Subject: Walk-behind twin-disc scrubber-dryer, 24 V

Dear all,

We make professional floor-cleaning machines and sell them through dealers to shops, schools and small warehouses. The dealers need a self-propelled, walk-behind twin-disc scrubber-dryer with a 610 mm path, running on 24 V. We expect to build 400 a year.

It should carry at least 45 litres of solution, and take a whole fill back before the dirty water has to be emptied. We want two hours of scrubbing on a charge, at up to 3.5 km/h. Daily dirt needs light pad pressure, and stubborn dirt at least 25 kg on the pads together. No wet track may be left in turns.

Complete, it must pass a 900 mm doorway and fit a lift car 1,400 mm deep. Dry, with batteries, it may weigh 180 kg. With full solution it must manage building ramps of 1 in 12, up and down, and stay where it is left. In transport it has to clear 15 mm door sills. Operators differ in height, so the grips should adjust over at least 100 mm.

Cleaners carry no tools, so pads and squeegee must come off by hand. The machine works indoors from 5 to 35 °C, always wet and often with alkaline detergent. It will be assessed to IEC 60335-2-72.

It must take the standard 305 mm floor pads with an 85 mm hole, 38 mm suction hose, and our off-board charger with its two-pole 120 A connector.

We have our own sheet-metal, welding, machining and assembly shop. Around us are moulders in plastic and rubber, foundries, tube benders, printers, coaters, spring makers, wiring houses and the usual stockists.

Kind regards,
Product management

---

**What the floor and the ramp ask**

I start with the mass. I allow 155 kg dry, 62 kg of it batteries, and 52 kg of solution, so 207 kg or 2,030 N. A 1 in 12 ramp takes 169 N, and rolling at 2% takes another 41 N. On 200 mm wheels, 210 N is 10.5 N m at each of two.

Pads at 30 kg press with 147 N each. With a friction of 0.5 and a mean radius of 116 mm, each disc needs 8.5 N m.

**Two pads without a stripe**

Two 305 mm pads give 610 mm only if they don't overlap at all. Side by side they can't touch, so a stripe stays dirty. I stagger them: 300 mm apart across the machine and 85 mm fore and aft. Their axes are then 312 mm apart, which leaves 7 mm of air between the pads and 5 mm of overlap. The true path is 605 mm. The discs turn opposite ways, so their torques don't pull at the handle.

Each disc gets a bought 350 W gearmotor, 12 N m at 220 rpm (276 W). The flat gearboxes reach inward to the upright motors, so both stand under one narrow cowl.

The pad holder hangs on a pot magnet and rocks 2° to follow the floor. Three lugs on a 72 mm circle drive it, at 12 / 0.036 / 3 = 111 N each. For a pad change it is pushed down and slid out, and a thumb screw frees the pad. With 72 spikes, ribs and lugs, and 800 wanted a year, the holder is worth a polypropylene injection mould.

**Lowering the deck, and pressing on it**

A pedal could lift the deck, but would need a second latch for heavy pressure. One self-locking actuator does both. Two 160 mm arms form a parallelogram that keeps the deck level. The actuator pulls a crank 45 mm above the lower pivot: 206 N × 160 / 45 = 730 N, against its rated 1,500 N.

The pads hang 48 mm up and land after 48 × 45 / 160 = 13.5 mm of the 26 mm stroke. The deck's 21 kg then rests on them, and a slot lets it float. The remaining 12.5 mm squeezes a 22 N/mm spring that starts 2 mm compressed. That gives 320 N at the crank, or 90 N at the deck, so the pads carry about 30 kg.

**Drive and balance**

Pads tilted to pull the machine along would do nothing on a ramp with the deck raised. Two wheel motors would need two matched controllers. I take one 200 W transaxle with a differential: 8 N m a wheel continuously, 20 N m at peak. At 106 rpm it makes 4.0 km/h. Its 2 N m motor brake becomes 60 N m through 30:1, or 600 N at the tyres, against the ramp's 169 N.

The deck hangs far forward, so the batteries go 152 mm behind the axle. Their moment is 9.4 kg m. The deck takes back about 7.0 and the full solution 4.2. The frame, upper tank, handle and squeegee must supply the rest, so the margin is thin.

**Two tanks round the batteries**

Tanks side by side would widen the body or split the batteries. I stack them. The lower tank wraps round the battery well, and the upper one takes the dirty water and tips 80° to the left on two hinges. A slotted stay stops it.

At 400 a year, hollow bodies up to 880 mm long with deep pockets suit rotational moulding in HDPE. The lower wall is 4 mm. The upper is 5.5 mm, because it bears up to 12 kPa of suction. The process asks for draft and round edges, and its shrinkage scatters: I allow 0.8% of a length. Screws go into brass inserts in blind bosses, so no wall is pierced. Sheet pieces meet them through slots that point at one centre or, where screws stand close together, through wide holes. The panel's furthest insert, 229 mm out, can wander ±1.8 mm, and its 9.5 mm slot gives an M5 screw ±2.25 mm.

The fan sits in a pocket under the upper tank. Its wet air leaves by its own pipe under the chassis. That pipe has a loose joint in the battery well, so that the tank can tip; whether damp air escapes there is to be tested. A float shuts the fan's inlet when the tank is full.

**Drying in a turn**

A squeegee fixed to the frame would swing off the wet track. Mine trails from a pivot behind the axle and swings 30° each way against centring springs. Its rear blade is 776 mm wide, 85 mm beyond the path on each side. Two links keep it level. A hand lever lifts it by a wire: about 59 N × 96 / 164 = 35 N at the ball. Two knobs hold it in open slots, so it slides out by hand, and the hose cuff pulls off.

**Metalwork and small parts**

The frame is 4 mm S235, laser-cut, bent, welded and powder coated, over an 8 mm castor beam. Laser and brake suit the other brackets too, since they need no tools of their own at this volume. Pivots are stainless pins with clips. Deck cover, cowl and lids are thermoformed. Lid hinges, latch hook and keeper are printed in nylon, and the blades are cut from natural rubber.

The handle is 25.4 mm tube. Toothed rosettes set it in 10° steps and carry the load by shape. A 400 N pull at 254 mm gives 51 N m a side, or 1.9 kN at the teeth. Their 45° flanks push apart with as much, less friction, and a hand-tightened M8 knob gives about 3 N m / (0.2 × 8 mm) = 1.9 kN. That is close, so it is to be tested. Clamping levers must replace the knobs: 6 N m by hand gives 3.8 kN. The teeth stand 1.4 mm in each other, and the handle is one tube, so its loosened legs must spring out that far before it turns. How the teeth part is to be worked out with the levers.

**Wiring**

Two sealed 12 V, 100 Ah batteries feed a 100 A fuse, the connector and a contactor. The charger plugs in where the machine does, so nothing runs while it charges. Key and stop button cut the contactor, and the brake drops. The twist grip springs back to stop. Cables cross the deck arms, tank hinge and handle pivot in slack loops.

**Building and reaching it**

The welded frame takes the deck's lift first, then the deck, squeegee linkage, lower tank, transaxle and wheels. Batteries and power plate drop into the open well. The upper tank goes on complete with fan, pipes and panel, then the handle.

To reach the batteries, the operator empties the upper tank, unhooks the lift wire, unclips the level tube, pulls the hose off the squeegee and opens the latch. Tank, panel and handle go over together, about 25 kg. That is the price of carrying the handle on the tank. A damper beside the stay must slow their fall both ways, to spare hands; its force and its mountings are to be worked out.

**Against the brief**

- Path: missed by 5 mm, at 605 mm. Can the dealers accept that?
- Solution: met, 52 litres, and still met at the 47 litres that the overflow below will allow.
- Taking back a whole fill: missed. The float shuts at about 40 litres. Shrinkage can shift either tank's volume by 3 × 0.8 = 2.4%, so an overflow must cap the fill at 47 litres, and a higher roof, inlet and float take in 10 more. Both volumes are to be measured, and the overflow watched for spills on a ramp.
- Two hours on a charge: missed at full load. The motors' rated 65 A would empty 100 Ah in 1.5 hours at best. Ordinary floors draw less, which is to be tested. In two hours lead-acid gives at most about 85% of its rating, so full load takes 2 × 65 / 0.85 = 153 Ah: 33 kg more battery, and 188 kg in all. Lithium iron phosphate batteries of 150 Ah fit the well at about half the present mass, but need more ballast and a charger that suits them: are they wanted?
- Speed: met, 4.0 km/h.
- Pad load: met by calculation, about 21 and 30 kg.
- Wet track in turns: to be tested.
- Doorway: met, 802 mm over the squeegee's rollers. Swung aside, a roller reaches 423 mm from the middle, still within half the doorway.
- Lift car: met, 1,220 mm long, and 1,275 mm with the handle at its lowest.
- Mass: met on an estimated 155 kg, to be weighed. That leaves 25 kg for the ballast and all other changes together.
- Ramp: missed until the brakes, the balance and the deck's lift are settled. Climbing is within the peak torque but above the continuous rating, so its duration is to be tested. At the ramp's foot the raised pads clear the slope by only 48 − 527 / 12 = 4 mm, and a pad that hangs tilted by its 2° drops 5 mm at the rim, so it may drag. That is to be tested too. A longer stroke must lift the deck 10 mm higher, which leaves 9 mm, and the cowl must be 10 mm lower to clear the tank; how rod, sleeve and crank make that stroke is to be worked out. The brake has torque enough to hold the machine, but the differential lets it slew, so leaving it across a slope is to be tested. A second spring-applied brake, on one wheel, must stop that; whether it pulls the machine aside as it drops is to be tested. Going down nose first with a full tank is to be tested, because of the thin balance. Weaker brakes and ballast over the castors must keep the castors down when the brakes drop: 600 N, with the centre of mass about 0.38 m up, tips with 228 N m, and 25 kg of ballast holds back only 25 × 9.81 × 0.268 = 66 N m. Its mass and the brakes' torque are to be worked out.
- Sills: the blades clear 34 mm, the pads 48 mm and the splash flaps, which hang lowest, 22 mm. Rolling the 75 mm castors over is to be tested.
- Grip height: met by the handle's range, 930 to 1,052 mm; turning it past its teeth is to be tested.
- Pads and squeegee off by hand: met, in that no tool is needed; the push that frees the magnet is to be tested. Changing a blade still takes a hex key.
- Pads, hose and charger connector: met, with 305 mm pads with an 85 mm hole, 38 mm hose and two poles at 120 A.
- Detergent and temperature, and IEC 60335-2-72: missed for splashes, because the battery well's rear cover leaves a gap behind the hoses. A rubber flap must keep splashes out of it, yet let cooling air in and battery gas out; how it parts for the hoses as the tank tips is to be worked out. All else here is to be tested. Alkaline detergent may attack bare aluminium, so the deck's plate and posts are powder coated, with threads and journals masked, the gearboxes are painted and the disc hubs are made of stainless steel. The squeegee's spigot, its outriggers' spacers, the cases of transaxle and actuator and the suction fan's wheels are still bare: spigot and spacers must be made of stainless steel too, the cases painted and the wheels coated. The power plate and the motor controller's case in the battery well are bare too, and the rubber flap must keep splashes off them.

The model below still lacks the overflow, the upper tank's higher roof, inlet and float, the larger batteries, the second brake and the weaker torque, the ballast, the deck's longer stroke and lower cowl, the handle's clamping levers, the tank's damper, the rubber flap, the skirts' drain plugs and the protection of the last bare aluminium. They hold up its release.

Two more weak spots are mine. Handle loads pass through inserts in plastic, so their screws get only 2 to 3 N m. Whether the inserts hold the 400 N pull, even after the plastic has crept, is to be tested before release. And a little solution, perhaps a litre, stays in the lower tank's skirts, which reach below the outlet. A drain plug at each low point must let it out.

design.py (build123d, millimetres) builds the pieces and their assembly, and ends with product, the parts list, where each made piece names the folder of its shop programs. Its other words: bodies: what moves as one, the first standing still; joins: how the copies of a body hold; joints: a tree, each at 0 in the pose drawn; stops: copies that meet at the end of a range; loops: pins that close a linkage; couples: gears, screws, belts and cables; rolls: how it runs on the floor; springs: their two ends; cables: drawn only; order: each copy with the way it comes from, and how far; show: about six seconds of the product at work; along: threaded on before the wire is fixed; window: a spring in windows of both bodies; yearly: how many are made in a year; spec: the ratings, loads, sizes and flows of such a product; drives: what moves each axis; tools: tool points with their payload. Part 1 of 5:

FILE: design.py
"""Walk-behind twin-disc floor scrubber-dryer, 24 V, 610 mm path."""
import math
from bisect import bisect
from functools import cache

from build123d import *

# x runs rearward, y to the operator's right, z up; the origin is on the floor under the main axle.
UP, DOWN, REAR, FRONT, RIGHT, LEFT = (0, 0, 1), (0, 0, -1), (1, 0, 0), (-1, 0, 0), (0, 1, 0), (0, -1, 0)
SIDES = (-1, 1)
CLEARANCE = {3: 3.4, 4: 4.5, 5: 5.5, 6: 6.6, 8: 9}
PITCH = {2.5: 0.45, 3: 0.5, 4: 0.7, 5: 0.8, 6: 1, 8: 1.25, 10: 1.5}
E_CLIP = {5: (4, 9, 0.7), 6: (4, 9, 0.7), 8: (6, 12, 0.7), 10: (8, 16, 1)}  # DIN 6799 by pin: groove, outside, thickness
PIN_PLAY, PIN_FLOAT, SHEET_FLOAT = 0.3, 0.2, 0.8  # in the hole; at each side of flat or turned work; at each side of a bent or welded fork
STRETCH = 0.05  # cuffs, grips and grommets are this much under the size of what they are pulled over
FOAM_T = 12  # foam pieces are drawn at this, their free height

# ---- Body: one flank and one roof run over both tanks
LOWER_WALL, UPPER_WALL, TANK_FOOT, CORE_DRAFT = 4, 5.5, 2, 2  # the upper tank bears the fan's 12 kPa
TANK_EDGE, CREASE_R, SWAGE_R, LOWER_LINING_R, UPPER_LINING_R = 7, 12, 40, 3.2, 2.3
SEAM_Z, SEAM_GAP, REAR_X = 521.5, 3, 443
LEDGE_Z, UNDERSIDE_Z = SEAM_Z - SEAM_GAP / 2, SEAM_Z + SEAM_GAP / 2
BELT_Z, SWAGE_DEPTH, SWAGE_HEIGHT, TUMBLEHOME = 506, 6, 26, 1.7
# Flank at the belt line: x, half width, tuck-under in degrees, height of the swage line
FLANK = [(470, 222, 0.4, 428), (350, 229, 0.4, 357), (190, 232, 0.4, 280), (30, 231, 0.7, 246), (-130, 226, 1.5, 214), (-250, 218, 4.5, 190), (-340, 203, 6.5, 180),
         (-398, 164, 5.5, 175), (-423, 110, 4, 175), (-436, 55, 4, 175), (-440, 0, 4, 175)]
# Roof: x, height on the centre line, height at ROOF_EDGE to each side, share of the fall that is a plain arch
ROOF = [(-470, 490, 470, 0.3), (-440, 530, 497, 0.3), (-400, 578, 524, 0.3), (-340, 642, 550, 0.3), (-260, 712, 571, 0.32), (-180, 770, 590, 0.36), (-50, 844, 639, 0.44),
        (80, 894, 697, 0.53), (200, 923, 753, 0.6), (340, 940, 821, 0.66), (470, 944, 884, 0.7)]
ROOF_EDGE = 222
# Side views: x, z, corner radius
SEAM = [(500, SEAM_Z), (-90, SEAM_Z, 110), (-322, 905), (-322, 1100), (500, 1100)]
SKIRT = [(REAR_X, 1000), (REAR_X, 183), (332, 107), (330, 140, 4), (204, 140, 4), (202, 104), (100, 106), (-100, 146), (-143, 146), (-146, 231, 8),
         (-298, 228, 22), (-350, 318, 200), (-403, 484, 40), (-480, 504), (-480, 1000)]
HOOD = [(REAR_X, 400), (REAR_X, 712, 20), (352, 846, 150), (313, 960), (-400, 960), (-400, 400)]
ARCH_Z, ARCH_R = 102, 129
MOUTH_TOP, MOUTH_HALF, MOUTH_TOP_HALF, MOUTH_BACK = 468, 164, 132, -205
FLOOR_Z, TUNNEL = 245, [(-260, 80, 8), (-175, 80, 14), (-175, 188, 8), (422, 197, 8)]  # its roof's plan: x, half width, radius; it runs out into the mouth over the lift arms
TUNNEL_END, SKIRT_NOTCH = TUNNEL[-1][0], (-58, 40, 188)  # the notch in the rear edge: y, half width, top
WELL_X, WELL_Z, WELL_HALF = -32, 275, 181.5
BATTERY, BATTERY_X, BATTERY_GAP, BATTERY_POLE, TIE_PITCH = (330, 172, 212), WELL_X + 184, 10, 140, 200
FILL_X, FILL_D = -298, 70
CABLE_WAY_X, CABLE_WAY_Y, CABLE_WAY_HALF = (380, 406), 136, 24
# Hollow pillars carry the batteries through to the chassis; the tie bolts pass down the two on the centre line
PILLAR_D, PILLARS = 24, [*[(BATTERY_X + s * TIE_PITCH / 2, y) for s in SIDES for y in (-120, 0, 120)], *[(BATTERY_X, s * 70) for s in SIDES]]
# Plans of the lids, from the corner to the centre line
LID_T, LID_SINK, LID_GAP, LID_REAR_GAP, LID_SEAT, LID_HINGE_SEAT = 4, 12, 5, 6, 24, 46
TOP_LID_REAR, TOP_LID_FRONT = [(209, 167), (194, 100), (186, 0)], [(-30, 184), (-59, 127), (-73, 74), (-79, 0)]
NOSE_LID_REAR, NOSE_LID_RIM = [(-183, 185), (-205, 150), (-217, 114), (-224, 66), (-226, 0)], [(-130, 200), (-190, 186), (-277, 155), (-323, 115), (-346, 69), (-356, 0)]
LID_HINGE_X = {"top": 176, "nose": -234}
LID_CORNER, FINGER_HALF, FINGER_REACH = 7, 36, 27
LID_DRAFT = {"top": (0.17, 0.24), "nose": (0, 0)}  # of the recess's wall, all round and rearward
LID_OPENS = {"top": 89, "nose": 107}
# The rear recess under the hood, the deeper bay behind the panel, and the panel's seat
RECESS_HALF, RECESS_SHOULDER, RECESS_TOP = 198, 818, 908
BAY_X, BAY_SIDES, BAY_TOP, BAY_FLARE = 338, (-100, 141), 850, 3.5
PANEL_X, PANEL_KNEE_Z, PANEL_LEAN, PANEL_T = 432, 703, 35, 2
FAN_X, FAN_Y, FAN_POCKET_D, FAN_POCKET_Z, FAN_CHANNEL = 110, 75, 172, 690, 52
EXHAUST_X, DOWNPIPE_D, DOWNPIPE_WALL, DOWNPIPE_TOP = 355, 50, 1.8, 515
UPPER_PULL = PANEL_LEAN + 1  # the upper tank's mould opens down the panel's slope
HINGE_X, HINGE_Y, HINGE_LENGTH, HINGE_T, HINGE_PIN, HINGE_LEAF, TANK_OPENS = (36, 316), -234, 120, 2, 5, 42, 80
KNUCKLE_R = HINGE_PIN / 2 + 0.1 + HINGE_T
# In the upper tank's underside, one for the hand and one for each hinge: x, y, length, width, depth
NOTCHES = [(96, 242, 128, 64, 17), *[(x, HINGE_Y + 10, HINGE_LENGTH + 6, 2 * HINGE_LEAF - 2, 2 * KNUCKLE_R - SEAM_GAP) for x in HINGE_X]]
LATCH_Y, LATCH_PIVOT = 209, (458, 500)
STAY_X, STAY_T, STAY_TOP, STAY_GUIDE, ANCHOR_T, ANCHOR_HOLE = WELL_X + 4, 3, (-90, 505), (-40, 497), 2, 7.2
# Knurled inserts by thread: the socket's diameter and their length; their core is INSERT_GRIP over the socket, and the knurl stands on that
INSERTS, INSERT_GRIP = {4: (8, 8), 5: (9, 10), 6: (10, 12), 8: (11, 13)}, 0.08
# A tank shrinks more or less, by this share of a length, so screws reach its inserts through slots or, close together, through wide holes; both by thread
TANK_SCATTER, SLOT_WIDTH, WIDE_HOLE = 0.008, {4: 4.8, 5: 5.8, 6: 7, 8: 9}, {4: 5.2, 5: 6.2, 8: 10}

# ---- Frame and running gear
WHEEL_D, WHEEL_W, WHEEL_Y, RIM_D, AXLE_D = 200, 50, 205, 172, 19
AXLE_Z = WHEEL_D / 2
CHASSIS_T, CHASSIS_HALF, CHASSIS_X = 4, 150, (-125, 385)
CASTOR_X, CASTOR_Y, CASTOR_H, CASTOR_D, CASTOR_TRAIL, CASTOR_HOLES, BEAM_T = 268, 150, 100, 75, 30, (61.5, 51.5), 8
GUARD_R, GUARD_T, GUARD_Y, GUARD_SWEEP, GUARD_TAIL = 124, 2, 246, 158, 22
AXLE_EAR_T, AXLE_BOLT_X, AXLE_BOLT_Z = 8, 42, 136

# ---- Deck, drawn raised
DISCS = [(-290, -150), (-375, 150)]  # staggered, so that the two tracks overlap
MOTORS = [(-330, -62), (-335, 62)]
DECK_CENTRE = tuple((a + b) / 2 for a, b in zip(*DISCS))
DECK_SKEW = math.degrees(math.atan2(DISCS[0][0] - DISCS[1][0], DISCS[1][1] - DISCS[0][1]))
PAD_D, PAD_T, PAD_HOLE, PAD_Z = 305, 20, 85, 48
HOLDER_Z, HOLDER_H, HOLDER_D, HOLDER_WALL = PAD_Z + PAD_T, 18, 292, 3
HOLDER_ROCK, HUB_GAP = 2, 2  # each holder rocks under its hub, so that its pad lies flat on an uneven floor
HUB_Z, HUB_H, HUB_D, SPINDLE_D, LUG_CIRCLE, LUG_D, LUG_HOLE = HOLDER_Z + HOLDER_H + HUB_GAP, 20, 96, 20, 72, 14, 16
MAGNET_D, MAGNET_H, KEEPER_D, KEEPER_GRIP, KEEPER_CONE, LOCK_THREAD = 48, 11.5, 46, 0.08, 3, 6
PLATE_Z, PLATE_T, PLATE_R, PLATE_END = 110, 6, 166, -200
PLATE_TOP = PLATE_Z + PLATE_T
GEARBOX_R, GEARBOX_H, MOTOR_D, MOTOR_H, GEARBOX_BOLTS = 50, 56, 96, 190, (70, 64)
COVER_R, COVER_Z, COVER_TOP, COVER_END, COVER_T, COVER_DRAFT = 185, 86, 205, -182, 3, 4
COWL_PLAN = [(-460, -144, 85), (-235, -144, 40), (-235, 144, 40), (-460, 144, 85)]
COWL_Z, COWL_TOP, COWL_END, COWL_DRAFT, COLLAR_TOP = 214, 452, -276, 5, 246
HATCH, HATCH_T, HATCH_SINK, HATCH_R, HATCH_ANGLE, HATCH_TAB = (58, 112), 5, 4, 104, 46, 30
COLLET_D, COLLET_FLANGE = 9, 1  # steel sleeves take the screws' pull through cover and hatches
BUMPER_D, BUMPER_H, BUMPER_R, BUMPER_Z, BUMPER_ANGLES = 60, 14, 154, 172, (274, 118)
ARM_X, ARM_LENGTH, ARM_Z, ARM_HALF, ARM_T, ARM_PIN, ARM_WEB = -85, 160, (140, 208), 60, 4, 10, 21
ARM_FORK = ARM_HALF + 1 + SHEET_FLOAT + ARM_T  # over a bush's flange, its play and a cheek
CRANK_Z, CRANK_GAP, SLEEVE_D, ROD_D, ROD_PIN_X, ACTUATOR_LENGTH = 185, 28, 26, 20, 22, 135
# The pads land after LANDING of the rod's stroke and bear the deck's 21 kg; at the end switch the spring has added 9 kg
LIFT_STROKE, LANDING, SPRING_SEAT_X = 26, 13, -72
DECK_FLOAT = LIFT_STROKE  # the rod can run right out with the deck on a kerb

SWIVEL_X, SWING, SWIVEL_HALF, LINK_T = 228, 30, 30, 3
LINK_HALF = SWIVEL_HALF + SHEET_FLOAT + LINK_T
THRUST_R, THRUST_T, BEAM_NOSE, STOP_R = 46, 1, 34, 26
LINK_X, LINK_Z, LINK_LENGTH, LINK_RISE, LINK_PIN = 262, (52, 79), 110, 24, 8
LINK_DX, LINK_DZ = LINK_LENGTH * math.cos(math.radians(LINK_RISE)), LINK_LENGTH * math.sin(math.radians(LINK_RISE))
YOKE_Z, YOKE_T, YOKE_SLOT_X, YOKE_EYE_X, KNOB_PITCH = 74, 5, 505, 468, 150
# Right down, the lever leaves the wire slack at both ends of the squeegee's swing
LEVER_PIVOT, LEVER_Y, LEVER_LENGTH, LEVER_T, LEVER_H, LEVER_RISE, LEVER_EYE, LEVER_SHIFT, LEVER_RANGE = (398, 584), 32, 164, 6, 18, 16, 96, 4, (-5, 42)
LEVER_FORK, LEVER_SPACER, LEVER_SPRING = 34, 8, 16
FORK_Y = LEVER_Y + (LEVER_SPRING - LEVER_SPACER) / 2

SQUEEGEE = Pos(-551, -236, 0) * Rot(0, 0, 207)
SQUEEGEE_Z, SQUEEGEE_T, SQUEEGEE_HALF, BLADE_T, BAND_T, BAND_H = 25, 15, 388, 3, 1.5, 18
SQUEEGEE_TOP = SQUEEGEE_Z + SQUEEGEE_T
EDGE_TOP = {"front": SQUEEGEE_TOP - 0.5, "rear": SQUEEGEE_TOP + 3}  # the yoke lies flat on the body, clear over the front blade and its band
BOWS = {"front": (-24, 660, 350), "rear": (32, 575, SQUEEGEE_HALF)}  # apex, radius, half width
SPIGOT_X, SPIGOT_D, SPIGOT_H, SNOUT, HOSE_D, CUFF_D = 4, 47, 38, 10, 38, 44
TIP_ROLLER, TIP_ROLLER_D, TIP_ROLLER_Z = (-146, 376), 50, 56
OUTRIGGER, OUTRIGGER_TOE, OUTRIGGER_SIZE, OUTRIGGER_T, OUTRIGGER_REACH = (-58, 278), 13, (122, 46, 28), 2, 84

# ---- Handle and panel
HANDLE_PIVOT, HANDLE_Y, HANDLE_TUBE, HANDLE_WALL, HANDLE_BEND, HANDLE_KNEE_X, HANDLE_TOP = (453, 798), 220, 25.4, 1.6, 50, 627, (612, 996)
BRACKET_Y, BRACKET_T, ROSETTE_D, ROSETTE_T, ROSETTE_TEETH, ROSETTE_CIRCLE, HANDLE_HUB_T = 190, 4, 60, 7, 36, 34, 32
GRIP_D, GRIP_LENGTH, BOX_HALF, BOX_T = 34, 104, 56, 2
BOX_SIDE = [(-27, -27.7), (44, -27.7), (44, 6), (20, 32), (-27, 32)]  # about the tube
# Both grips sit on one sleeve that turns on the tube: twisted forward or back it drives, let go it springs to the middle and stops
TWIST, TWIST_D, TWIST_PLAY, BOSS_D, BOSS_Y, TWIST_MAGNET = 15, 30, 0.4, 10, 20, (6, 3, 20)  # the magnet's diameter, height and reach
GRIP_SPRING_X, GRIP_SPRING_Y, GRIP_SPRING, PRONG_T = 25, -40, 20, 3
HOOK_D, HOOK_BEND, HOOK_STATIONS, HOOK_PATH = 6, 9, (30, 110), [(BRACKET_Y, 0, 20), (226, 0, 20), (226, 0, 3)]  # on the right bracket, over the hood's rim
DISPLAY, SELECTOR, KEY_SWITCH, STOP_BUTTON = (7, 88), (-80, 68), (-26, 650), (124, 602)  # across, and up the slope or the height
FASCIA_T, WINDOW = 1, (82, 50)
KEYS = [(-17, 42, 18, 14), (8, 42, 18, 14), (33, 42, 18, 14), (-17, 23, 18, 14), (8, 23, 18, 14), (68, 92, 20, 24), (68, 44, 20, 24), (102, 92, 26, 24), (102, 68, 24, 10), (102, 44, 26, 24)]
KEYPAD_BOARD = [(-40, 6), (128, 6), (128, 118), (56, 118), (56, 50), (-40, 50)]
KEYPAD_POSTS, KEYPAD_STAND = [(-34, 12), (50, 12), (122, 12), (122, 112), (85, 68), (-34, 32)], 8
MAIN_BOARD, MAIN_BOARD_AT, MAIN_BOARD_HOLES, MAIN_BOARD_STAND, BOARD_T = (140, 100), (-20, 668), (128, 88), 10, 1.6
KEYPAD_PLUG, PLUGS = (88, 20), {"loom": (-41, -36), "keypad": (30, 10), "display": (-30, 38), "selector": (-58, 14), "key": (-60, -12), "stop": (40, -38), "grip": (58, -12)}
COVER_PLATE_T = 2

# ---- Air, water and batteries
PIPE_D, PIPE_WALL, PIPE_BEND, STANDPIPE_WALL, GROMMET_D = 38, 1.5, 57, 3, 46
INLET_Y, INLET_Z, INLET_RISER_X, INLET_TOP, INLET_END_X = -66, 566, 250, 822, 76
INLET_MOUTH_D, INLET_MOUTHS = 26, [INLET_END_X + 24, INLET_END_X + 56]
DRAIN_X, DRAIN_Y, DRAIN_DROP, DRAIN_FALL, DRAIN_REACH = 376, -146, 28, 20, 48
FLOAT_BEND, FLOAT_TURN, FLOAT_TOP, FLOAT_MOUTH = 57, 212, 793, 770
FAN_D, FAN_H, FAN_OUTLET = 145, 150, (104, 115)  # the outlet's reach and height
BASKET = (90, 90, 80)
TRAY_T, TRAY_H, HOLD_DOWN, TIE_LENGTH, POLE_H = 1.5, 28, (30, 300, 5), 260, 4
POWER_X, POWER_T = 386, 5
CONNECTOR_AT, CONNECTOR, CONNECTOR_NOSE = (52, 462), (64, 46, 21), 24
TRAP_X, TRAP_Y, TRAP_Z, TRAP_BEND, TRAP_D, TRAP_WALL = 515, -4, 612, 23, 43, 2.5
LEVEL_TUBE_Y, LEVEL_TUBE_D = -80, 20


def at(x, y, z, way=UP, x_dir=None):
    """A place whose z points along way: for a screw, out of the work."""
    return Plane((x, y, z), x_dir or (RIGHT if abs(Vector(way).normalized().X) > 0.99 else Vector(REAR) - Vector(way).normalized() * Vector(way).normalized().X), way).location


def sunk(places, depth):
    return [place * Pos(0, 0, -depth) for place in places]


def flipped(places, depth):
    """The same holes from the far side of a grip: where nuts and clips go."""
    return [place * Pos(0, 0, -depth) * Rot(180, 0, 0) for place in places]


def amid(places):
    return Pos(sum((place.position for place in places), Vector()) / len(places))


def through(rows, x):
    """The smooth curve through a table's rows, read at x."""
    k = min(max(bisect([r[0] for r in rows], x) - 1, 0), len(rows) - 2)
    a, b, before, after = rows[k], rows[k + 1], rows[max(k - 1, 0)], rows[min(k + 2, len(rows) - 1)]
    h = b[0] - a[0]
    t = (x - a[0]) / h
    return [(1 + 2 * t) * (1 - t) ** 2 * p + t * t * (3 - 2 * t) * q + h * t * (1 - t) * ((1 - t) * (q - o) / (b[0] - before[0]) - t * (r - p) / (after[0] - a[0]))
            for o, p, q, r in zip(before[1:], a[1:], b[1:], after[1:])]


def on_roof(x, y, inset=0):
    """The place that lies inset under the roof at x, y, with z out of it."""
    def height(x, y):
        top, edge, arch = through(ROOF, x)
        return top - (top - edge) * (arch * (y / ROOF_EDGE) ** 2 + (1 - arch) * (y / ROOF_EDGE) ** 4)
    normal = Vector(height(x - 1, y) - height(x + 1, y), height(x, y - 1) - height(x, y + 1), 2).normalized()
    return at(*(Vector(x, y, height(x, y)) - normal * inset), normal)


def on_bow(bow, y, out=0, z=SQUEEGEE_Z + SQUEEGEE_T / 2):
    """A place on the squeegee's front or rear edge, with z away from the body."""
    apex, radius, _ = BOWS[bow]
    way = Vector(math.sqrt(radius ** 2 - y ** 2), y, 0) / radius
    sign = 1 if bow == "rear" else -1
    return at(*(Vector(apex - radius, 0, z) + way * (radius + sign * out)), way * sign, Vector(UP).cross(way))


def on_disc(k, radius, angle, z, way=UP):
    return Pos(*DISCS[k], 0) * Rot(0, 0, angle) * at(radius, 0, z, way)


# ---- Where things stand; a screw's place is where its head bears
LEAN = math.radians(PANEL_LEAN)
SLOPE_SEAT = at(PANEL_X, 0, PANEL_KNEE_Z, (math.cos(LEAN), 0, math.sin(LEAN)), RIGHT)  # x across, y up the slope
SLOPE = SLOPE_SEAT * Pos(0, 0, PANEL_T)
UPRIGHT = at(PANEL_X + PANEL_T, 0, 0, REAR)  # x across, y up
POWER_FACE = at(POWER_X + POWER_T, 0, 0, REAR)
HANDLE = Pos(HANDLE_PIVOT[0], 0, HANDLE_PIVOT[1])
HANDLE_BAR = Pos(HANDLE_TOP[0], 0, HANDLE_TOP[1])
LEVER = Pos(LEVER_PIVOT[0], LEVER_Y, LEVER_PIVOT[1]) * Rot(0, -LEVER_RISE, 0)
HINGES = [Pos(x, HINGE_Y, LEDGE_Z + KNUCKLE_R) for x in HINGE_X]
LID_HINGES = {lid: on_roof(x, 0, (LID_T + LID_SINK) / 2) for lid, x in LID_HINGE_X.items()}
WHEELS = [at(0, s * WHEEL_Y, AXLE_Z, (0, s, 0)) for s in SIDES]
CASTORS = [Pos(CASTOR_X, s * CASTOR_Y, CASTOR_H) for s in SIDES]
GEARMOTORS = [Pos(*disc, PLATE_TOP) * Rot(0, 0, math.degrees(math.atan2(motor[1] - disc[1], motor[0] - disc[0]))) for disc, motor in zip(DISCS, MOTORS)]
MOTOR_OFFSET = math.dist(DISCS[0], MOTORS[0])
HATCHES = [on_disc(k, HATCH_R, 180 + DECK_SKEW - s * HATCH_ANGLE, COVER_TOP - HATCH_SINK) for k, s in enumerate(SIDES)]
BUMPERS = [on_disc(k, BUMPER_R, angle, BUMPER_Z) for k, angle in enumerate(BUMPER_ANGLES)]
NOZZLES, NOZZLE_D, NOZZLE_H, JET_D = [on_disc(k, 64, angle, PLATE_TOP) for k, angle in enumerate((0, 35))], 10, 28, 3
OUTRIGGERS = [Pos(OUTRIGGER[0], s * OUTRIGGER[1], SQUEEGEE_TOP) * Rot(0, 0, -s * OUTRIGGER_TOE) for s in SIDES]
TIP_ROLLERS = [Pos(TIP_ROLLER[0], s * TIP_ROLLER[1], TIP_ROLLER_Z) for s in SIDES]
# Electrics on the power plate: across, height, the unit's width, height and depth, and its terminals from left to right
RELAY, BREAKER = (30, 34, 30, ("coil", "in", "out")), (30, 34, 30, ("in", "out"))
POWER_UNITS = {"Traction controller-1": (-104, 350, 108, 68, 30, ("signal", "plus", "motor", "brake", "minus")),
               "Fuse block-1": (-104, 414, 108, 44, 30, ("control", "traction", "fan", "battery", "switched")),
               "Main contactor-1": (10, 402, 52, 62, 34, ("coil", "line", "load")), "Relay-1": (62, 348, *RELAY), "Relay-2": (124, 348, *RELAY), "Relay-3": (0, 348, *RELAY),
               "Breaker-1": (84, 402, *BREAKER), "Breaker-2": (146, 402, *BREAKER),
               "Power terminals-1": (34, 308, 96, 28, 26, ("minus", "fan in", "fan", "left in", "left brush", "right in", "right brush")),
               "Control terminals-1": (-104, 300, 108, 22, 26, ("loom", "plus", "signal", "deck", "coils", "minus"))}
BATTERY_SOCKET = POWER_FACE * Pos(CONNECTOR_AT)
BATTERY_PLUG = BATTERY_SOCKET * Pos(0, 0, CONNECTOR[2]) * Rot(0, 180, 0)
DOWNPIPE_CLIP = at(POWER_X, FAN_Y, 378, FRONT)
WATER_Y, WATER_Z = CHASSIS_HALF - CHASSIS_T - 30, 196
# Cock and strainer are reached from behind, under the rear edge on the left
STRAINER, VALVE = (Rot(0, 0, turn) * Pos(x, CHASSIS_HALF - CHASSIS_T, WATER_Z) for x, turn in ((-336, 180), (-62, 0)))
OUTLET = at(TUNNEL_END + (FLOOR_Z - WATER_Z) * math.tan(math.radians(CORE_DRAFT)), -WATER_Y, WATER_Z, (-1, 0, -math.tan(math.radians(CORE_DRAFT))))
LEVEL_OUTLET = at(REAR_X, LEVEL_TUBE_Y - 8, 204, REAR, UP)
DRAIN, DRAIN_END = at(DRAIN_X, DRAIN_Y, UNDERSIDE_Z, DOWN), SLOPE * at(-125, 20, 56, RIGHT, REAR)
DRAIN_TAIL = DRAIN * Pos(0, 0, DRAIN_DROP) * Rot(0, 90 - DRAIN_FALL, 0)
LEVEL_VALVE = at(PANEL_X + PANEL_T + 40, LEVEL_TUBE_Y + 4, 560)

TANK_BOLTS = [at(x, s * y, FLOOR_Z - CHASSIS_T, DOWN) for x, y in ((-110, 120), (305, 56)) for s in SIDES]
AXLE_BOLTS = [at(x * AXLE_BOLT_X, s * (CHASSIS_HALF + AXLE_EAR_T), AXLE_BOLT_Z, (0, s, 0)) for s in SIDES for x in SIDES]
CASTOR_BOLTS = [castor * at(a * CASTOR_HOLES[0] / 2, b * CASTOR_HOLES[1] / 2, -2.5, DOWN) for castor in CASTORS for a in SIDES for b in SIDES]
GUARD_HOLES = [at(GUARD_R + GUARD_T, y, -13, REAR) for y in (-38, -8, 8, 38)]
FLAP_SCREWS = [at(GUARD_R + GUARD_T + 2, s * y, AXLE_Z - 13, REAR) for s in SIDES for y in (206, 236)]
WATER_SCREWS = [unit * at(a * 16, CHASSIS_T, 12, RIGHT) for unit in (STRAINER, VALVE) for a in SIDES]
GEARBOX_BOLT_PLACES = [motor * at(x, s * GEARBOX_BOLTS[1] / 2, -PLATE_T, DOWN) for motor in GEARMOTORS for x in (34, 34 + GEARBOX_BOLTS[0]) for s in SIDES]
DECK_BRACKET_BOLTS = [at(ARM_X - ARM_LENGTH, s * 30, PLATE_TOP + ARM_T) for s in SIDES]
HATCH_HOLES = [hatch * Pos(HATCH_TAB, 0, HATCH_T) for hatch in HATCHES]
COVER_HOLES = [on_disc(0, 110, -42, COVER_TOP), on_disc(1, 122, 38, COVER_TOP)]
POST_FEET = [at(p.position.X, p.position.Y, PLATE_Z, DOWN) for p in (*HATCH_HOLES, *COVER_HOLES, *BUMPERS)]
COWL_SCREWS = [at(x, s * (COWL_PLAN[2][1] + COVER_T - 24 * math.tan(math.radians(COWL_DRAFT))), COVER_TOP + 24, (0, s, math.tan(math.radians(COWL_DRAFT)))) for s in SIDES for x in (-362, -298)]
ARM_PINS = [at(x, s * ARM_FORK, z, (0, s, 0)) for x, s in ((ARM_X, -1), (ARM_X - ARM_LENGTH, 1)) for z in ARM_Z]
LINK_PINS = [at(LINK_X + k * LINK_DX, -LINK_HALF, z + k * LINK_DZ, LEFT) for k in (0, 1) for z in LINK_Z]
SWIVEL_Z = CASTOR_H - THRUST_T
SPRING_POSTS = [at(SWIVEL_X - 46, 0, SWIVEL_Z - LINK_T, DOWN), *[at(SWIVEL_X - 16, s * 98, CASTOR_H, DOWN) for s in SIDES]]
SWING_STOP = at(SWIVEL_X - STOP_R, 0, CASTOR_H, DOWN)
WIRE_HOOK = at(YOKE_EYE_X, 0, YOKE_Z + YOKE_T)
LOWER_HINGE_SCREWS = [hinge * at(x, 26, HINGE_T - KNUCKLE_R) for hinge in HINGES for x in (-32, 0, 32)]
UPPER_HINGE_SCREWS = [hinge * at(x, 30, KNUCKLE_R - HINGE_T, DOWN) for hinge in HINGES for x in (-48, -16, 16, 48)]
LID_HINGE_SCREWS = {lid: [hinge * Pos(-9, s * 21, -1.6) for s in SIDES] for lid, hinge in LID_HINGES.items()}
BUFFERS = [at(x, y, LEDGE_Z) for x, y in ((0, 210), (200, -210), (200, 210), (390, -208), (390, 208))]  # the upper tank stands on these and on its hinges
LATCH_SCREWS = [at(REAR_X + 2, LATCH_Y - 2.5, z, REAR) for z in (466, 496)]
KEEPER_SCREWS = [at(REAR_X + 8, LATCH_Y + 1, z, REAR) for z in (549, 574)]
STAY_SCREWS = [at(STAY_X + 20, STAY_TOP[0] + s * 14, UNDERSIDE_Z - STAY_T, DOWN) for s in SIDES]
STAY_POST, *ANCHOR_SCREWS = (at(WELL_X + ANCHOR_T, y, z, REAR) for y, z in (STAY_GUIDE, (-78, 478), (-57, 456)))
REAR_KNOBS = [at(REAR_X + COVER_PLATE_T, s * 205, 436, REAR) for s in SIDES]
REAR_COVER_HOLES = [at(REAR_X + COVER_PLATE_T, 150, z, REAR) for z in (288, 436)]
SOCKET_SCREWS = [BATTERY_SOCKET * Pos(x, 0, CONNECTOR[2]) for x in (22, 42)]
TIE_NUTS = [at(BATTERY_X + s * TIE_PITCH / 2, 0, FLOOR_Z - CHASSIS_T, DOWN) for s in SIDES]
POWER_PLATE_SCREWS = [at(POWER_X + 40, y, WELL_Z + POWER_T) for y in (-140, 70)]
POWER_SCREWS = [POWER_FACE * Pos(y + s * (w / 2 + 7), z, 3) for y, z, w, *_ in POWER_UNITS.values() for s in SIDES]
FAN_SCREWS = [at(FAN_X + a * 56, FAN_Y + b * 104, UNDERSIDE_Z - 2, DOWN) for a in SIDES for b in SIDES]
PANEL_SCREWS = [*[UPRIGHT * Pos(s * 180, z) for s in SIDES for z in (562, 668)], *[SLOPE * Pos(s * 160, 142) for s in SIDES]]
CRESCENT_SCREWS = [SLOPE * Pos(s * 72, 204) for s in SIDES]
BRACKET_SCREWS = [SLOPE * Pos(s * 170, v, BRACKET_T) for s in SIDES for v in (22, 112)]
ROSETTE_SCREWS = [HANDLE * at(0, s * (BRACKET_Y - BRACKET_T), 0, (0, -s, 0)) * Rot(0, 0, a) * Pos(ROSETTE_CIRCLE / 2, 0) for s in SIDES for a in range(0, 360, 90)]
BOX_SCREWS = [HANDLE_BAR * at(x + s * 1.5, y, -13, (s, 0, 0)) for x, s in ((BOX_SIDE[0][0], -1), (BOX_SIDE[1][0], 1)) for y in (-32, 32)]
GATE_SCREWS = [UPRIGHT * Pos(FORK_Y, z) for z in (545, 624)]
CLIP_SCREWS = [SLOPE * Pos(-125, 50, 0), UPRIGHT * Pos(LEVEL_TUBE_Y + 4, 600)]
LOOM_SCREWS = [UPRIGHT * Pos(138, 686), UPRIGHT * Pos(122, 648)]
HANDLE_WIRE_ENTRY = SLOPE * Pos(138.5, 67)
DISPLAY_POSTS = [(DISPLAY[0] + a * 44, DISPLAY[1] + b * 32.5) for a in SIDES for b in SIDES]
MAIN_BOARD_FACE = at(BAY_X + MAIN_BOARD_STAND, *MAIN_BOARD_AT, REAR, UP)
MAIN_BOARD_POSTS = [MAIN_BOARD_FACE * Pos(a * MAIN_BOARD_HOLES[0] / 2, b * MAIN_BOARD_HOLES[1] / 2) for a in SIDES for b in SIDES]
FRONT_BAND_SCREWS = [on_bow("front", y, BLADE_T + BAND_T) for y in (-330, -215, -110, -38, 38, 110, 215, 330)]
REAR_BAND_PINS = [on_bow("rear", y, BLADE_T + BAND_T) for y in (-200, -145, -90, 90, 145, 200)]
REAR_BAND_SCREWS = [on_bow("rear", -362, BLADE_T + BAND_T), on_bow("rear", 366, BLADE_T)]
SQUEEGEE_KNOBS = [Pos(0, s * KNOB_PITCH / 2, SQUEEGEE_TOP) for s in SIDES]
OUTRIGGER_BOLTS = [place * Pos(x, 0, OUTRIGGER_SIZE[2]) for place in OUTRIGGERS for x in (-10, 6)]
# The tanks' inserts: thread, and the places at their mouths. Each is set hot into a blind boss that is moulded round a pin, so no wall is pierced;
# the moulds can't carry the inserts themselves
LOWER_INSERTS = {8: sunk(TANK_BOLTS, CHASSIS_T), 6: [*sunk(REAR_KNOBS, COVER_PLATE_T), *sunk([STAY_POST], ANCHOR_T)],
                 5: [*sunk(LOWER_HINGE_SCREWS, HINGE_T), *sunk(LATCH_SCREWS, 2), *sunk(POWER_PLATE_SCREWS, POWER_T), *sunk(ANCHOR_SCREWS, ANCHOR_T), *BUFFERS],
                 4: sunk(LID_HINGE_SCREWS["nose"], 3)}
UPPER_INSERTS = {8: sunk(BRACKET_SCREWS, BRACKET_T + PANEL_T), 5: [*sunk(UPPER_HINGE_SCREWS, HINGE_T), *sunk(KEEPER_SCREWS, 8), *sunk(FAN_SCREWS, 2), *sunk(PANEL_SCREWS + CRESCENT_SCREWS, PANEL_T),
                                                                   *sunk(STAY_SCREWS, STAY_T)],
                 4: [*sunk(LID_HINGE_SCREWS["top"], 3.8), *sunk(MAIN_BOARD_POSTS, MAIN_BOARD_STAND), *sunk(CLIP_SCREWS[:1], PANEL_T)]}
CLINCH_HOLE, STANDOFF_HOLE, WELD_NUT_HOLE = 5.4, 4.2, 10.5
# Ports bored in the tanks: place, diameter, depth
LOWER_PORTS = [(LEVEL_OUTLET, 16, 7), (OUTLET, 20, 7), (on_roof(FILL_X, 0, LID_SINK), FILL_D, 14)]
UPPER_PORTS = [(place, PIPE_D + PIN_PLAY, UPPER_WALL + 3) for place in (at(BAY_X, INLET_Y, INLET_Z, REAR), DRAIN, at(FAN_X, FAN_Y, FAN_POCKET_Z, DOWN))]


# ---- Sketches and features that many pieces use
def outline(corners, grow=0):
    """A face from corners (u, v) or (u, v, radius), grown by grow all round."""
    with BuildSketch() as sketch:
        Polygon(*[c[:2] for c in corners], align=None)
        for u, v, radius in [c for c in corners if len(c) > 2 and c[2]]:
            fillet(sketch.vertices().sort_by_distance((u, v, 0))[0], radius)
        if grow:
            offset(amount=grow)
    face = sketch.face()
    return face if face.normal_at().Z > 0 else -face


def both_sides(corners):
    """Corners and their mirror images in the second coordinate, in one run."""
    return [*corners, *[(u, -v, *radius) for u, v, *radius in corners[::-1] if v]]


def left_and_right(corners):
    """The same, mirrored in the first coordinate."""
    return [*corners, *[(-u, v, *radius) for u, v, *radius in corners[::-1] if u]]


def strip(points, t, radius=None):
    """The section of a sheet bent through points; its thickness lies to the left of the way."""
    radius, points = radius or t, [Vector(p) for p in points]
    lefts = [Vector(UP).cross((b - a).normalized()) for a, b in zip(points, points[1:])]
    near, far = [], []
    for p, a, b in zip(points, [lefts[0], *lefts], [*lefts, lefts[-1]]):
        q, turn = p + (a + b) * (t / (1 + a.dot(b))), a.cross(b).Z
        bent = abs(turn) > 1e-6
        near.append((p.X, p.Y, bent * (radius + t * (turn > 0))))
        far.append((q.X, q.Y, bent * (radius + t * (turn < 0))))
    return outline(near + far[::-1])


def across(face, half=300, y=0):
    """A side view (x, z) drawn out to both sides of y."""
    return Solid.extrude(Plane.XZ.offset(half - y) * face, (0, 2 * half, 0))


def along(face, x0, x1):
    """A view from behind (y, z) drawn out from x0 to x1."""
    return Solid.extrude(Plane.YZ.offset(x0) * face, (x1 - x0, 0, 0))


def upward(face, z0, z1):
    """A plan (x, y) drawn out from z0 to z1."""
    return Solid.extrude(Pos(0, 0, z0) * face, (0, 0, z1 - z0))


def turned(profile):
    """A half section (radius, z) or (radius, z, fillet) turned about z."""
    return Solid.revolve(Plane.XZ * outline(profile), 360, Axis.Z)


def rod(place, d, length):
    """A cylinder that stands on a place."""
    return Solid.make_cylinder(d / 2, length, Plane(place))


def holes(places, d, depth, above=0.0):
    """Holes in the part being built, from each place down into the work."""
    add([rod(place * Pos(0, 0, -depth), d, depth + above) for place in places], mode=Mode.SUBTRACT)


def slots(places, thread, depth, centre):
    """Slots in the part being built, for screws into a tank: they point at centre, and the furthest sets their length."""
    ways = [(place.inverse() * centre).position for place in places]
    travel = 2 * TANK_SCATTER * max(math.hypot(way.X, way.Y) for way in ways)
    length = math.ceil(2 * (SLOT_WIDTH[thread] + travel)) / 2
    for place, way in zip(places, ways):
        with BuildSketch(Plane(place)) as slot:
            SlotOverall(length, SLOT_WIDTH[thread], rotation=math.degrees(math.atan2(way.Y, way.X)))
        extrude(slot.sketch, amount=-depth, mode=Mode.SUBTRACT)


def slab(size, z0, z1, radius=0, centre=(0, 0)):
    w, h = size
    return upward(outline([(centre[0] + a * w / 2, centre[1] + b * h / 2, radius) for a, b in ((-1, -1), (1, -1), (1, 1), (-1, 1))]), z0, z1)


def pocket(x0, x1, half, z0, z1, radius, grow=0, half_top=None):
    """A hollow with round edges and corners, symmetric about y = 0."""
    section = outline(left_and_right([(half + grow, z0 - grow), ((half_top or half) + grow, z1 + grow)]))
    with BuildPart() as part:
        add(along(section, x0 - grow, x1 + grow))
        fillet(part.edges(), radius + grow)
    return part.solid()


def core(plan, z0, z1, grow=0, draft=0):
    """A hollow that is open below, with drafted walls and a round top edge; plan is its roof's."""
    with BuildPart() as part:
        extrude(Pos(0, 0, z0) * outline(plan, grow + (z1 - z0) * math.tan(math.radians(draft))), z1 + grow - z0, dir=UP, taper=draft)
        fillet(part.edges().group_by(Axis.Z)[-1], 6 + grow)
    return part.solid()


def dent(place, size, depth, grow=0, foot=0):
    """A shallow hollow under a place, with sides at 45 degrees."""
    w, h = (v + 2 * grow * math.tan(math.pi / 8) for v in size)
    with BuildPart() as part:
        with BuildSketch(Plane(place).offset(-depth - grow)):
            RectangleRounded(w, h, 6 + grow * math.tan(math.pi / 8))
        extrude(amount=depth + grow + 2, taper=-45)
        if foot:
            fillet(part.edges().group_by(Axis(place))[0], foot + grow)
    return part.solid()


def pipe_path(points, radius):
    with BuildLine() as path:
        FilletPolyline(*points, radius=radius)
    return path.wire()


def pipe(path, d, wall=0):
    with BuildPart() as part:
        with BuildSketch(Plane(path @ 0, z_dir=path % 0)):
            Circle(d / 2)
            if wall:
                Circle(d / 2 - wall, mode=Mode.SUBTRACT)
        sweep(path=path)
    return part.solid()


# ---- Tanks and lids
@cache
def roof(inset=0):
    """All that lies more than inset under the roof."""
    grid = [[on_roof(x, 245 * math.sin(k / 9) / math.sin(12 / 9), inset).position for k in range(-12, 13)] for x in range(-470, 471, 47)]
    ribs = [Wire(Edge.make_spline(row, parameters=list(range(25)))) for row in grid]
    return Solid.extrude(Shell.make_loft(ribs).face(), (0, 0, -1000))


@cache
def flank(inset=0):
    """All that lies more than inset inside the flanks and the nose."""
    rows = [(x, -y, tuck, swage) for x, y, tuck, swage in FLANK] + FLANK[-2::-1]
    steps = [0]
    for a, b in zip(rows, rows[1:]):
        steps.append(steps[-1] + math.dist(a[:2], b[:2]))
    belt = Edge.make_spline([Vector(r[:2]) for r in rows], parameters=steps)
    inward = [belt.tangent_at(Vector(r[:2])).cross(Vector(UP)) for r in rows]

    def rail(height, step):
        points = []
        for (x, y, tuck, swage), way in zip(rows, inward):
            z = height(swage)
            lean = abs(z - BELT_Z) * math.tan(math.radians(TUMBLEHOME if z > BELT_Z else tuck))
            points.append(Vector(x, y, z) + way * (lean + step + inset))
        return Wire([Edge.make_spline(points, parameters=steps), Edge.make_line(points[-1], points[0])])
    body = Solid.make_loft([rail(lambda s: 60, SWAGE_DEPTH), rail(lambda s: s - SWAGE_HEIGHT, SWAGE_DEPTH), rail(lambda s: s, 0), rail(lambda s: BELT_Z, 0), rail(lambda s: 980, 0)], ruled=True)
    return body.fillet(SWAGE_R, body.edges().filter_by(lambda e: e.length > 1000).sort_by(Axis.Z)[1:3])


@cache
def hull(inset=0):
    """Flank and roof together; they meet in the crease that runs round the body."""
    with BuildPart() as part:
        add(flank(inset))
        add(roof(inset), mode=Mode.INTERSECT, clean=False)
        top = part.faces().filter_by(lambda f: f.normal_at().Z > 0.5)[0]
        fillet(top.edges().sort_by(SortBy.LENGTH)[-1], CREASE_R - inset)
    return part.solid()


def sharp_edges(shape):
    """Where two faces meet at more than 25 degrees."""
    faces = {}
    for face in shape.faces():
        for edge in face.edges():
            faces.setdefault(edge, []).append(face)
    return ShapeList(edge for edge, pair in faces.items() if pair[0].normal_at(edge @ 0.5).get_angle(pair[-1].normal_at(edge @ 0.5)) > 25)


def lid_plan(lid, grow=0, rear=0, corner=12):
    """A lid's recess seen from above, grown by grow, with its rear edge moved back by rear."""
    back, front = (TOP_LID_REAR, TOP_LID_FRONT) if lid == "top" else (NOSE_LID_REAR, NOSE_LID_RIM)
    with BuildSketch() as sketch:
        with BuildLine():
            rim = Spline(*both_sides(front))
            if lid == "top":
                edge = Spline(*both_sides([(x + rear, y) for x, y in back]))
                Line(rim @ 0, edge @ 0)
                Line(rim @ 1, edge @ 1)
            else:
                Line(rim @ 0, rim @ 1)
        make_face()
        if lid == "nose" and rear:
            with BuildLine():
                edge = Spline(*both_sides([(x + rear, y) for x, y in [(-154, 215), *back]]))
                Polyline(edge @ 0, (0, 215), (0, -215), edge @ 1)
            make_face(mode=Mode.SUBTRACT)
        if grow < 0:
            offset(amount=grow)
        fillet(sketch.vertices(), corner)
    face = sketch.face()
    return face if face.normal_at().Z > 0 else -face


def lid_recess(lid, grow=0):
    """The step that a lid lies in, with a bay for the fingers; its wall is square to the roof but for LID_DRAFT."""
    nose, (draft, shear) = (TOP_LID_FRONT if lid == "top" else NOSE_LID_RIM)[-1][0], LID_DRAFT[lid]
    with BuildSketch() as plan:
        add(lid_plan(lid))
        with Locations((nose, 0)):
            RectangleRounded(2 * FINGER_REACH, 2 * FINGER_HALF, 9)
        fillet([plan.vertices().sort_by_distance((nose + 4, s * FINGER_HALF))[0] for s in SIDES], 16)
    edges = plan.wire().order_edges()
    sense = 1 if sum((edge @ 0).cross(edge @ 1).Z for edge in edges) > 0 else -1

    def on_wall(edge, share, depth):
        p, q = edge @ share, edge @ share + (edge % share) * 0.01
        here = Plane(on_roof(p.X, p.Y))
        inward = here.z_dir.cross(on_roof(q.X, q.Y).position - here.origin).normalized() * sense
        return here.origin + inward * (draft * depth - grow) + (Vector(REAR) * shear - here.z_dir) * depth

    def rail(depth, z=None):
        runs = [[on_wall(edge, k / count, depth) for count in [round(4 + edge.length / 20)] for k in range(count)] for edge in edges]
        runs = [[Vector(p.X, p.Y, z or p.Z) for p in run] for run in runs]
        ring = Edge.make_spline([p for run in runs for p in run], periodic=True)
        return [Edge.make_spline([*run, after[0]], [ring.tangent_at(run[0]), ring.tangent_at(after[0])]) for run, after in zip(runs, runs[1:] + runs[:1])]
    rails = [rail(LID_SINK + grow + 3, 480), rail(LID_SINK + grow + 3), rail(-4), rail(-4, 1000)]
    walls = [Face.make_surface_from_curves(a, b) for lower, upper in zip(rails, rails[1:]) for a, b in zip(lower, upper)]
    with BuildPart() as part:
        add(Solid(Shell([*walls, Face(Wire(rails[0])), Face(Wire(rails[-1]))])))
        add(roof(LID_SINK + grow), mode=Mode.SUBTRACT, clean=False)
    return part.solid()


def recess_foot(body, lid, inset):
    """The edges round a recess's floor; the nose's runs out at the seam."""
    floor = body.faces().sort_by_distance(on_roof(LID_HINGE_X[lid] - 40, 0, LID_SINK + inset).position)[0]
    return floor.edges().sort_by(SortBy.LENGTH)[:-1] if lid == "nose" else floor.edges()


def recess_arch(grow=0):
    """The hood's hollow, seen from behind."""
    with BuildSketch() as sketch:
        with BuildLine():
            arch = ThreePointArc((-RECESS_HALF, RECESS_SHOULDER), (0, RECESS_TOP), (RECESS_HALF, RECESS_SHOULDER))
            Polyline(arch @ 0, (-RECESS_HALF, 400), (RECESS_HALF, 400), arch @ 1)
        make_face()
        fillet(sketch.vertices().group_by(Axis.Y)[-1], 60)
        if grow:
            offset(amount=grow)
    return sketch.face()


def rear_recess(grow=0):
    """The hood's hollow, down to the panel's seat."""
    rise = 260
    seat = outline([(PANEL_X, 300), (PANEL_X, PANEL_KNEE_Z, 12), (PANEL_X - rise * math.tan(LEAN), PANEL_KNEE_Z + rise), (600, PANEL_KNEE_Z + rise), (600, 300)], grow)
    with BuildPart() as part:
        add(along(recess_arch(grow), 200, 500))
        add(across(seat), mode=Mode.INTERSECT)
        edges = [e for face in part.faces() if face.normal_at().X < -0.5 for e in face.edges()]
        fillet([e for e in edges if edges.count(e) == 1 and e.center().Z > 420], TANK_FOOT + grow)
    return part.solid()

def sockets(inserts, grow, flare):
    """The blind, domed sockets of a tank's inserts or, grown by the wall, their bosses, at whose roots the powder gathers."""
    def shape(d, length):
        r = d / 2 + grow
        root = [(r + 2.5, 1.5), (r + 2.5, 2.5 - flare - grow), (r, -flare - grow)] if grow else [(r, 1.5)]
        return turned([(0, 1.5), *root, (r, 0.5 - length - r, r - 0.5), (0, 0.5 - length - r)])
    shapes = {thread: shape(*size) for thread, size in INSERTS.items()}
    return [place * shapes[thread] for thread, places in inserts.items() for place in places]


def webs(grow):
    """The upper tank's bosses that stand against a wall grow together with it."""
    d, length = INSERTS[5]
    r = d / 2 + grow - 1.5
    keeper = [(place, way, length - lower, reach) for place in sunk(KEEPER_SCREWS, 8) for way, lower, reach in ((LEFT, 3, 7.5), (RIGHT, 2.5, 10))]
    fan = [(place, way, length, 10) for place, way in zip(sunk(FAN_SCREWS[2:], 2), (RIGHT, LEFT))]
    return [at(*place.position, Plane(place).z_dir, way) * along(outline(left_and_right([(r + 2, 1), (r - 1, -depth - r, r - 1)])), 0, reach) for place, way, depth, reach in keeper + fan]


def floor_ways(grow=0):
    """Pillars, the downpipe's way and the cables' way: through the well's floor, and wider at the top."""
    foot, height, flare = FLOOR_Z - 10, WELL_Z - FLOOR_Z + 30, math.tan(math.radians(CORE_DRAFT))
    rounds = [*[(spot, PILLAR_D) for spot in PILLARS], ((EXHAUST_X, FAN_Y), DOWNPIPE_D + 3)]
    slot = outline(both_sides([(x, CABLE_WAY_HALF, 8) for x in CABLE_WAY_X]), grow + height * flare)
    with BuildPart() as cable_way:
        extrude(Pos(0, CABLE_WAY_Y, foot + height) * Rot(180, 0, 0) * slot, height, dir=DOWN, taper=CORE_DRAFT)
    return [cable_way.solid(), *[Pos(*spot, foot) * Solid.make_cone(d / 2 + grow, d / 2 + grow + height * flare, height) for spot, d in rounds]]


@cache
def lower_body(inset=0):
    """The lower tank's outside or, with an inset, the room in it."""
    with BuildSketch() as side:
        add(outline(SKIRT))
        add(outline(SEAM, SEAM_GAP / 2), mode=Mode.SUBTRACT)
        with Locations((0, ARCH_Z)):
            Circle(ARCH_R, mode=Mode.SUBTRACT)
        if inset:
            offset(amount=-inset)
    mouth = pocket(-600, MOUTH_BACK, MOUTH_HALF, 100, MOUTH_TOP, 40, inset, MOUTH_TOP_HALF)
    well = pocket(WELL_X, 600, WELL_HALF, WELL_Z, 700, 6, inset, WELL_HALF + (700 - WELL_Z) * math.tan(math.radians(CORE_DRAFT)))
    with BuildPart() as body:
        add(hull(inset))
        add(across(side.face()), mode=Mode.INTERSECT, clean=False)
        add([lid_recess("nose", inset), mouth, well, core(both_sides(TUNNEL), 80, FLOOR_Z, inset, CORE_DRAFT), *floor_ways(inset)], mode=Mode.SUBTRACT, clean=False)
    rounded = body.solid().fillet(TANK_FOOT + inset, recess_foot(body, "nose", inset))
    y, half, top = SKIRT_NOTCH
    with BuildPart() as part:
        add(rounded.fillet(LOWER_LINING_R if inset else TANK_EDGE, sharp_edges(rounded)), clean=False)
        add([Pos(0, y) * pocket(TUNNEL_END - 20, 480, half, 100, top, 8, inset, half - 4), *sockets(LOWER_INSERTS, inset, 1.1)], mode=Mode.SUBTRACT, clean=False)
    return part.solid()


def fan_pocket(grow=0):
    """Its rear wall slopes with the mould's pull. A channel at its full height takes the exhaust pipe to the bay, lets gas out, and ribs the bay's wall."""
    lean = math.radians(UPPER_PULL + 1)
    with BuildPart() as part:
        for z in (FAN_POCKET_Z + grow, 500):
            flare = (FAN_POCKET_Z - z) * math.tan(math.radians(CORE_DRAFT))
            reach = 4 + (FAN_POCKET_Z - z) * math.tan(lean) + grow * (1 / math.cos(lean) - 1) - flare
            with BuildSketch(Plane.XY.offset(z)) as plan:
                with Locations((FAN_X + reach / 2, FAN_Y)):
                    SlotCenterToCenter(reach, FAN_POCKET_D + 2 * (grow + flare))
                with Locations((PANEL_X - 20, FAN_Y)):
                    Rectangle(PANEL_X - 20 - FAN_X, FAN_CHANNEL + 2 * (grow + flare), align=(Align.MAX, Align.CENTER))
                fillet(plan.vertices().group_by(Axis.X)[-2], 12 - grow)
        loft(ruled=True)
        fillet(part.edges().group_by(Axis.Z)[-1].sort_by(Axis.X)[:-1], 10 + 1.4 * grow)
    return part.solid()


def upper_hollows(grow=0):
    """What is taken from the upper tank's back and underside."""
    notches = [dent(at(x, y, UNDERSIDE_Z, DOWN), (length, width), depth, grow, 3) for x, y, length, width, depth in NOTCHES]
    (left, right), flare = BAY_SIDES, (600 - BAY_X) * math.tan(math.radians(BAY_FLARE))
    bay = core([(BAY_X, left, 8), (600, left - flare, 8), (600, right + flare, 8), (BAY_X, right, 8)], 400, BAY_TOP, grow)
    return [rear_recess(grow), fan_pocket(grow), bay, *notches]


@cache
def upper_body(inset=0):
    """The upper tank's outside or, with an inset, the room in it."""
    with BuildSketch() as side:
        add(outline(SEAM, -SEAM_GAP / 2 - inset))
        add(outline(HOOD, -inset), mode=Mode.INTERSECT)
    hollows = [*upper_hollows(inset), lid_recess("top", inset)]
    with BuildPart() as body:
        add(hull(inset))
        add(across(side.face()), mode=Mode.INTERSECT, clean=False)
        add(hollows, mode=Mode.SUBTRACT, clean=False)
    rounded = body.solid().fillet(TANK_FOOT + inset, recess_foot(body, "top", inset))
    with BuildPart() as part:
        add(rounded.fillet(UPPER_LINING_R if inset else TANK_EDGE, sharp_edges(rounded)), clean=False)
        add(sockets(UPPER_INSERTS, inset, 0.6), mode=Mode.SUBTRACT, clean=False)
        if inset:
            add(webs(inset), mode=Mode.SUBTRACT, clean=False)
    return part.solid()


def tank(body, t, bored, openings=()):
    """The outside and the lining, which the wall of the first hole joins, and the other holes."""
    first, *others = (rod(place * Pos(0, 0, -depth), d, depth + 1.5) for place, d, depth in bored)
    wall = rod(bored[0][0] * Pos(0, 0, -t), bored[0][1], t).faces().filter_by(GeomType.CYLINDER)
    skins = [face for inset in (0, t) for face in (body(inset).shell() - first).faces()]
    with BuildPart() as part:
        add(Solid(Shell(skins + wall)), clean=False)
        add([*others, *openings], mode=Mode.SUBTRACT, clean=False)
        seat = min(part.faces().filter_by(Plane.XY), key=lambda face: abs(face.center().Z - SEAM_Z))
        add(Solid(Shell([seat, *[face for face in part.faces() if face != seat]])), mode=Mode.REPLACE, clean=False)
    return part.part


def make_lower_tank():
    """The solution tank, wrapped round the battery well."""
    return tank(lower_body, LOWER_WALL, LOWER_PORTS)


def make_upper_tank():
    """The recovery tank, with the hood over the panel and the fan's pocket below."""
    return tank(upper_body, UPPER_WALL, UPPER_PORTS, [upward(tank_opening(), FAN_POCKET_Z + 20, 1000)])


def tank_opening():
    return lid_plan("top", -LID_SEAT, LID_SEAT - LID_HINGE_SEAT, 16)


def lid_outline(lid):
    return lid_plan(lid, -LID_GAP, LID_GAP - LID_REAR_GAP, LID_CORNER)


def make_lid(lid):
    with BuildPart() as part:
        add(upward(lid_outline(lid), 540, 1000))
        add(roof(0), mode=Mode.INTERSECT, clean=False)
        add(roof(LID_T), mode=Mode.SUBTRACT, clean=False)
    return part.part


def make_top_lid():
    return make_lid("top")


def make_nose_lid():
    return make_lid("nose")


def make_lid_hinge_base(lid):
    """A saddle on the recess floor with two ears; x runs rearward from the pin."""
    with BuildPart() as part:
        add([slab((19, 15), -8, -1.6, 2, (-8.5, s * 20.5)) for s in SIDES])
        add(slab((6, 30), -8, -1.6, 0, (-15, 0)))
        add([rod(at(0, s * 11.3, 0, (0, s, 0)), 6.6, 4.7) for s in SIDES])
        add(LID_HINGES[lid].inverse() * roof(LID_SINK), mode=Mode.SUBTRACT)
        holes([at(0, 20, 0, RIGHT)], 3, 40)
        holes([LID_HINGES[lid].inverse() * place for place in LID_HINGE_SCREWS[lid]], WIDE_HOLE[4], 8)
    return part.part


def make_lid_hinge_leaf(lid):
    """Bonded under the lid. Its sprung jaw lets go of the pin when the lid is pushed past its stop, or is taken off for rinsing."""
    with BuildPart() as part:
        add(across(outline([(0, 6), (-18, 6), (-18, 1.2), (-11.5, 1.2, 1), (-11.5, -3.5, 2), (0, -3.5)]), 11))
        add(rod(at(0, -11, 0, RIGHT), 7, 22))
        add(LID_HINGES[lid].inverse() * roof(LID_T), mode=Mode.INTERSECT)
        add(across(outline([(-9, -0.5, 0.5), (-9, -1.7, 0.5), (0, -1.7), (1.3, -1), (2, -1), (4, -2), (4, 2), (2, 1.5), (0, 1.5), (0, -0.5)])), mode=Mode.SUBTRACT)
        holes([at(0, 20, 0, RIGHT)], 3.3, 40)
    return part.part


# The lid's seal, outward from the tank's mouth and down from the roof: a foot, and a thin lip that is drawn 0.6 into the seat
LID_SEAL = [(2, LID_T), (2, LID_SINK - 1), (6, LID_SINK - 1), (14, LID_SINK + 0.6), (14.2, LID_SINK - 0.4), (7, LID_SINK - 2), (7, LID_T)]


def on_seat(p):
    """The place on the lid's seat that lies over a point of the plan."""
    spot = p
    for _ in range(6):
        place = on_roof(spot.X, spot.Y, LID_SINK)
        spot += p - place.position
    return Plane(place)


def make_lid_gasket():
    """The lid's weight bends the lip flat; the vacuum then presses it on, and draws the lid down on the foot."""
    mouth, count = tank_opening().outer_wire(), 200
    seats = [on_seat(mouth @ (k / count)) for k in range(count)]
    frames = [(seat, (after.origin - before.origin).cross(seat.z_dir).normalized()) for before, seat, after in zip(seats[-1:] + seats, seats, seats[1:] + seats[:1])]
    rings = [Wire(Edge.make_spline([seat.origin + way * out + seat.z_dir * (LID_SINK - depth) for seat, way in frames], periodic=True, parameters=list(range(count + 1)))) for out, depth in LID_SEAL]
    with BuildPart() as part:
        add(Solid.make_loft([*rings, rings[0]], ruled=True), clean=False)
    return part.part


def hinge_leaf(way, knuckles, screws):
    """A leaf of the tank's hinge, under (-1) or over (1) the pin; screws are those of both hinges."""
    step = HINGE_LENGTH / 5
    with BuildPart() as part:
        with BuildSketch(Plane.YZ):
            Circle(KNUCKLE_R)
            Circle(KNUCKLE_R - HINGE_T, mode=Mode.SUBTRACT)
            add(outline([(0, 0), (0, way * 9), (9, way * 9), (9, way * 1.2)]), mode=Mode.SUBTRACT)
            with Locations((HINGE_LEAF / 2, way * (KNUCKLE_R - HINGE_T / 2))):
                Rectangle(HINGE_LEAF, HINGE_T)
        extrude(amount=HINGE_LENGTH / 2, both=True)
        add([slab((step + 0.6, 14), -9, 9, 0, (k * step, -1)) for k in range(-2, 3) if k not in knuckles], mode=Mode.SUBTRACT)
        places = [HINGES[0].inverse() * place for place in screws]
        slots(places[:len(places) // 2], 5, HINGE_T, amid(places))  # along the pin, so that the knuckles line up on any two tanks
    return part.part


def make_lower_hinge_leaf():
    return hinge_leaf(-1, (-2, 0, 2), LOWER_HINGE_SCREWS)


def make_upper_hinge_leaf():
    return hinge_leaf(1, (-1, 1), UPPER_HINGE_SCREWS)


def pin_profile(d, grip, play):
    """Bright bar with a groove for an E-clip at each end; what it joins lies between z = 0 and -grip."""
    groove, _, clip = E_CLIP[d]
    r, flank = d / 2, play + clip + 0.05
    tip = flank + (2 if d < 8 else 2.5)
    end = [(0, tip), (r - 0.4, tip), (r, tip - 0.4), (r, flank), (groove / 2, flank), (groove / 2, play), (r, play)]
    return [*end, *[(radius, -grip - z) for radius, z in end[::-1]]]


def make_turned(profile):
    with BuildPart() as part:
        with BuildSketch(Plane.XZ):
            add(outline(profile))
        revolve(axis=Axis.Z)
    return part.part
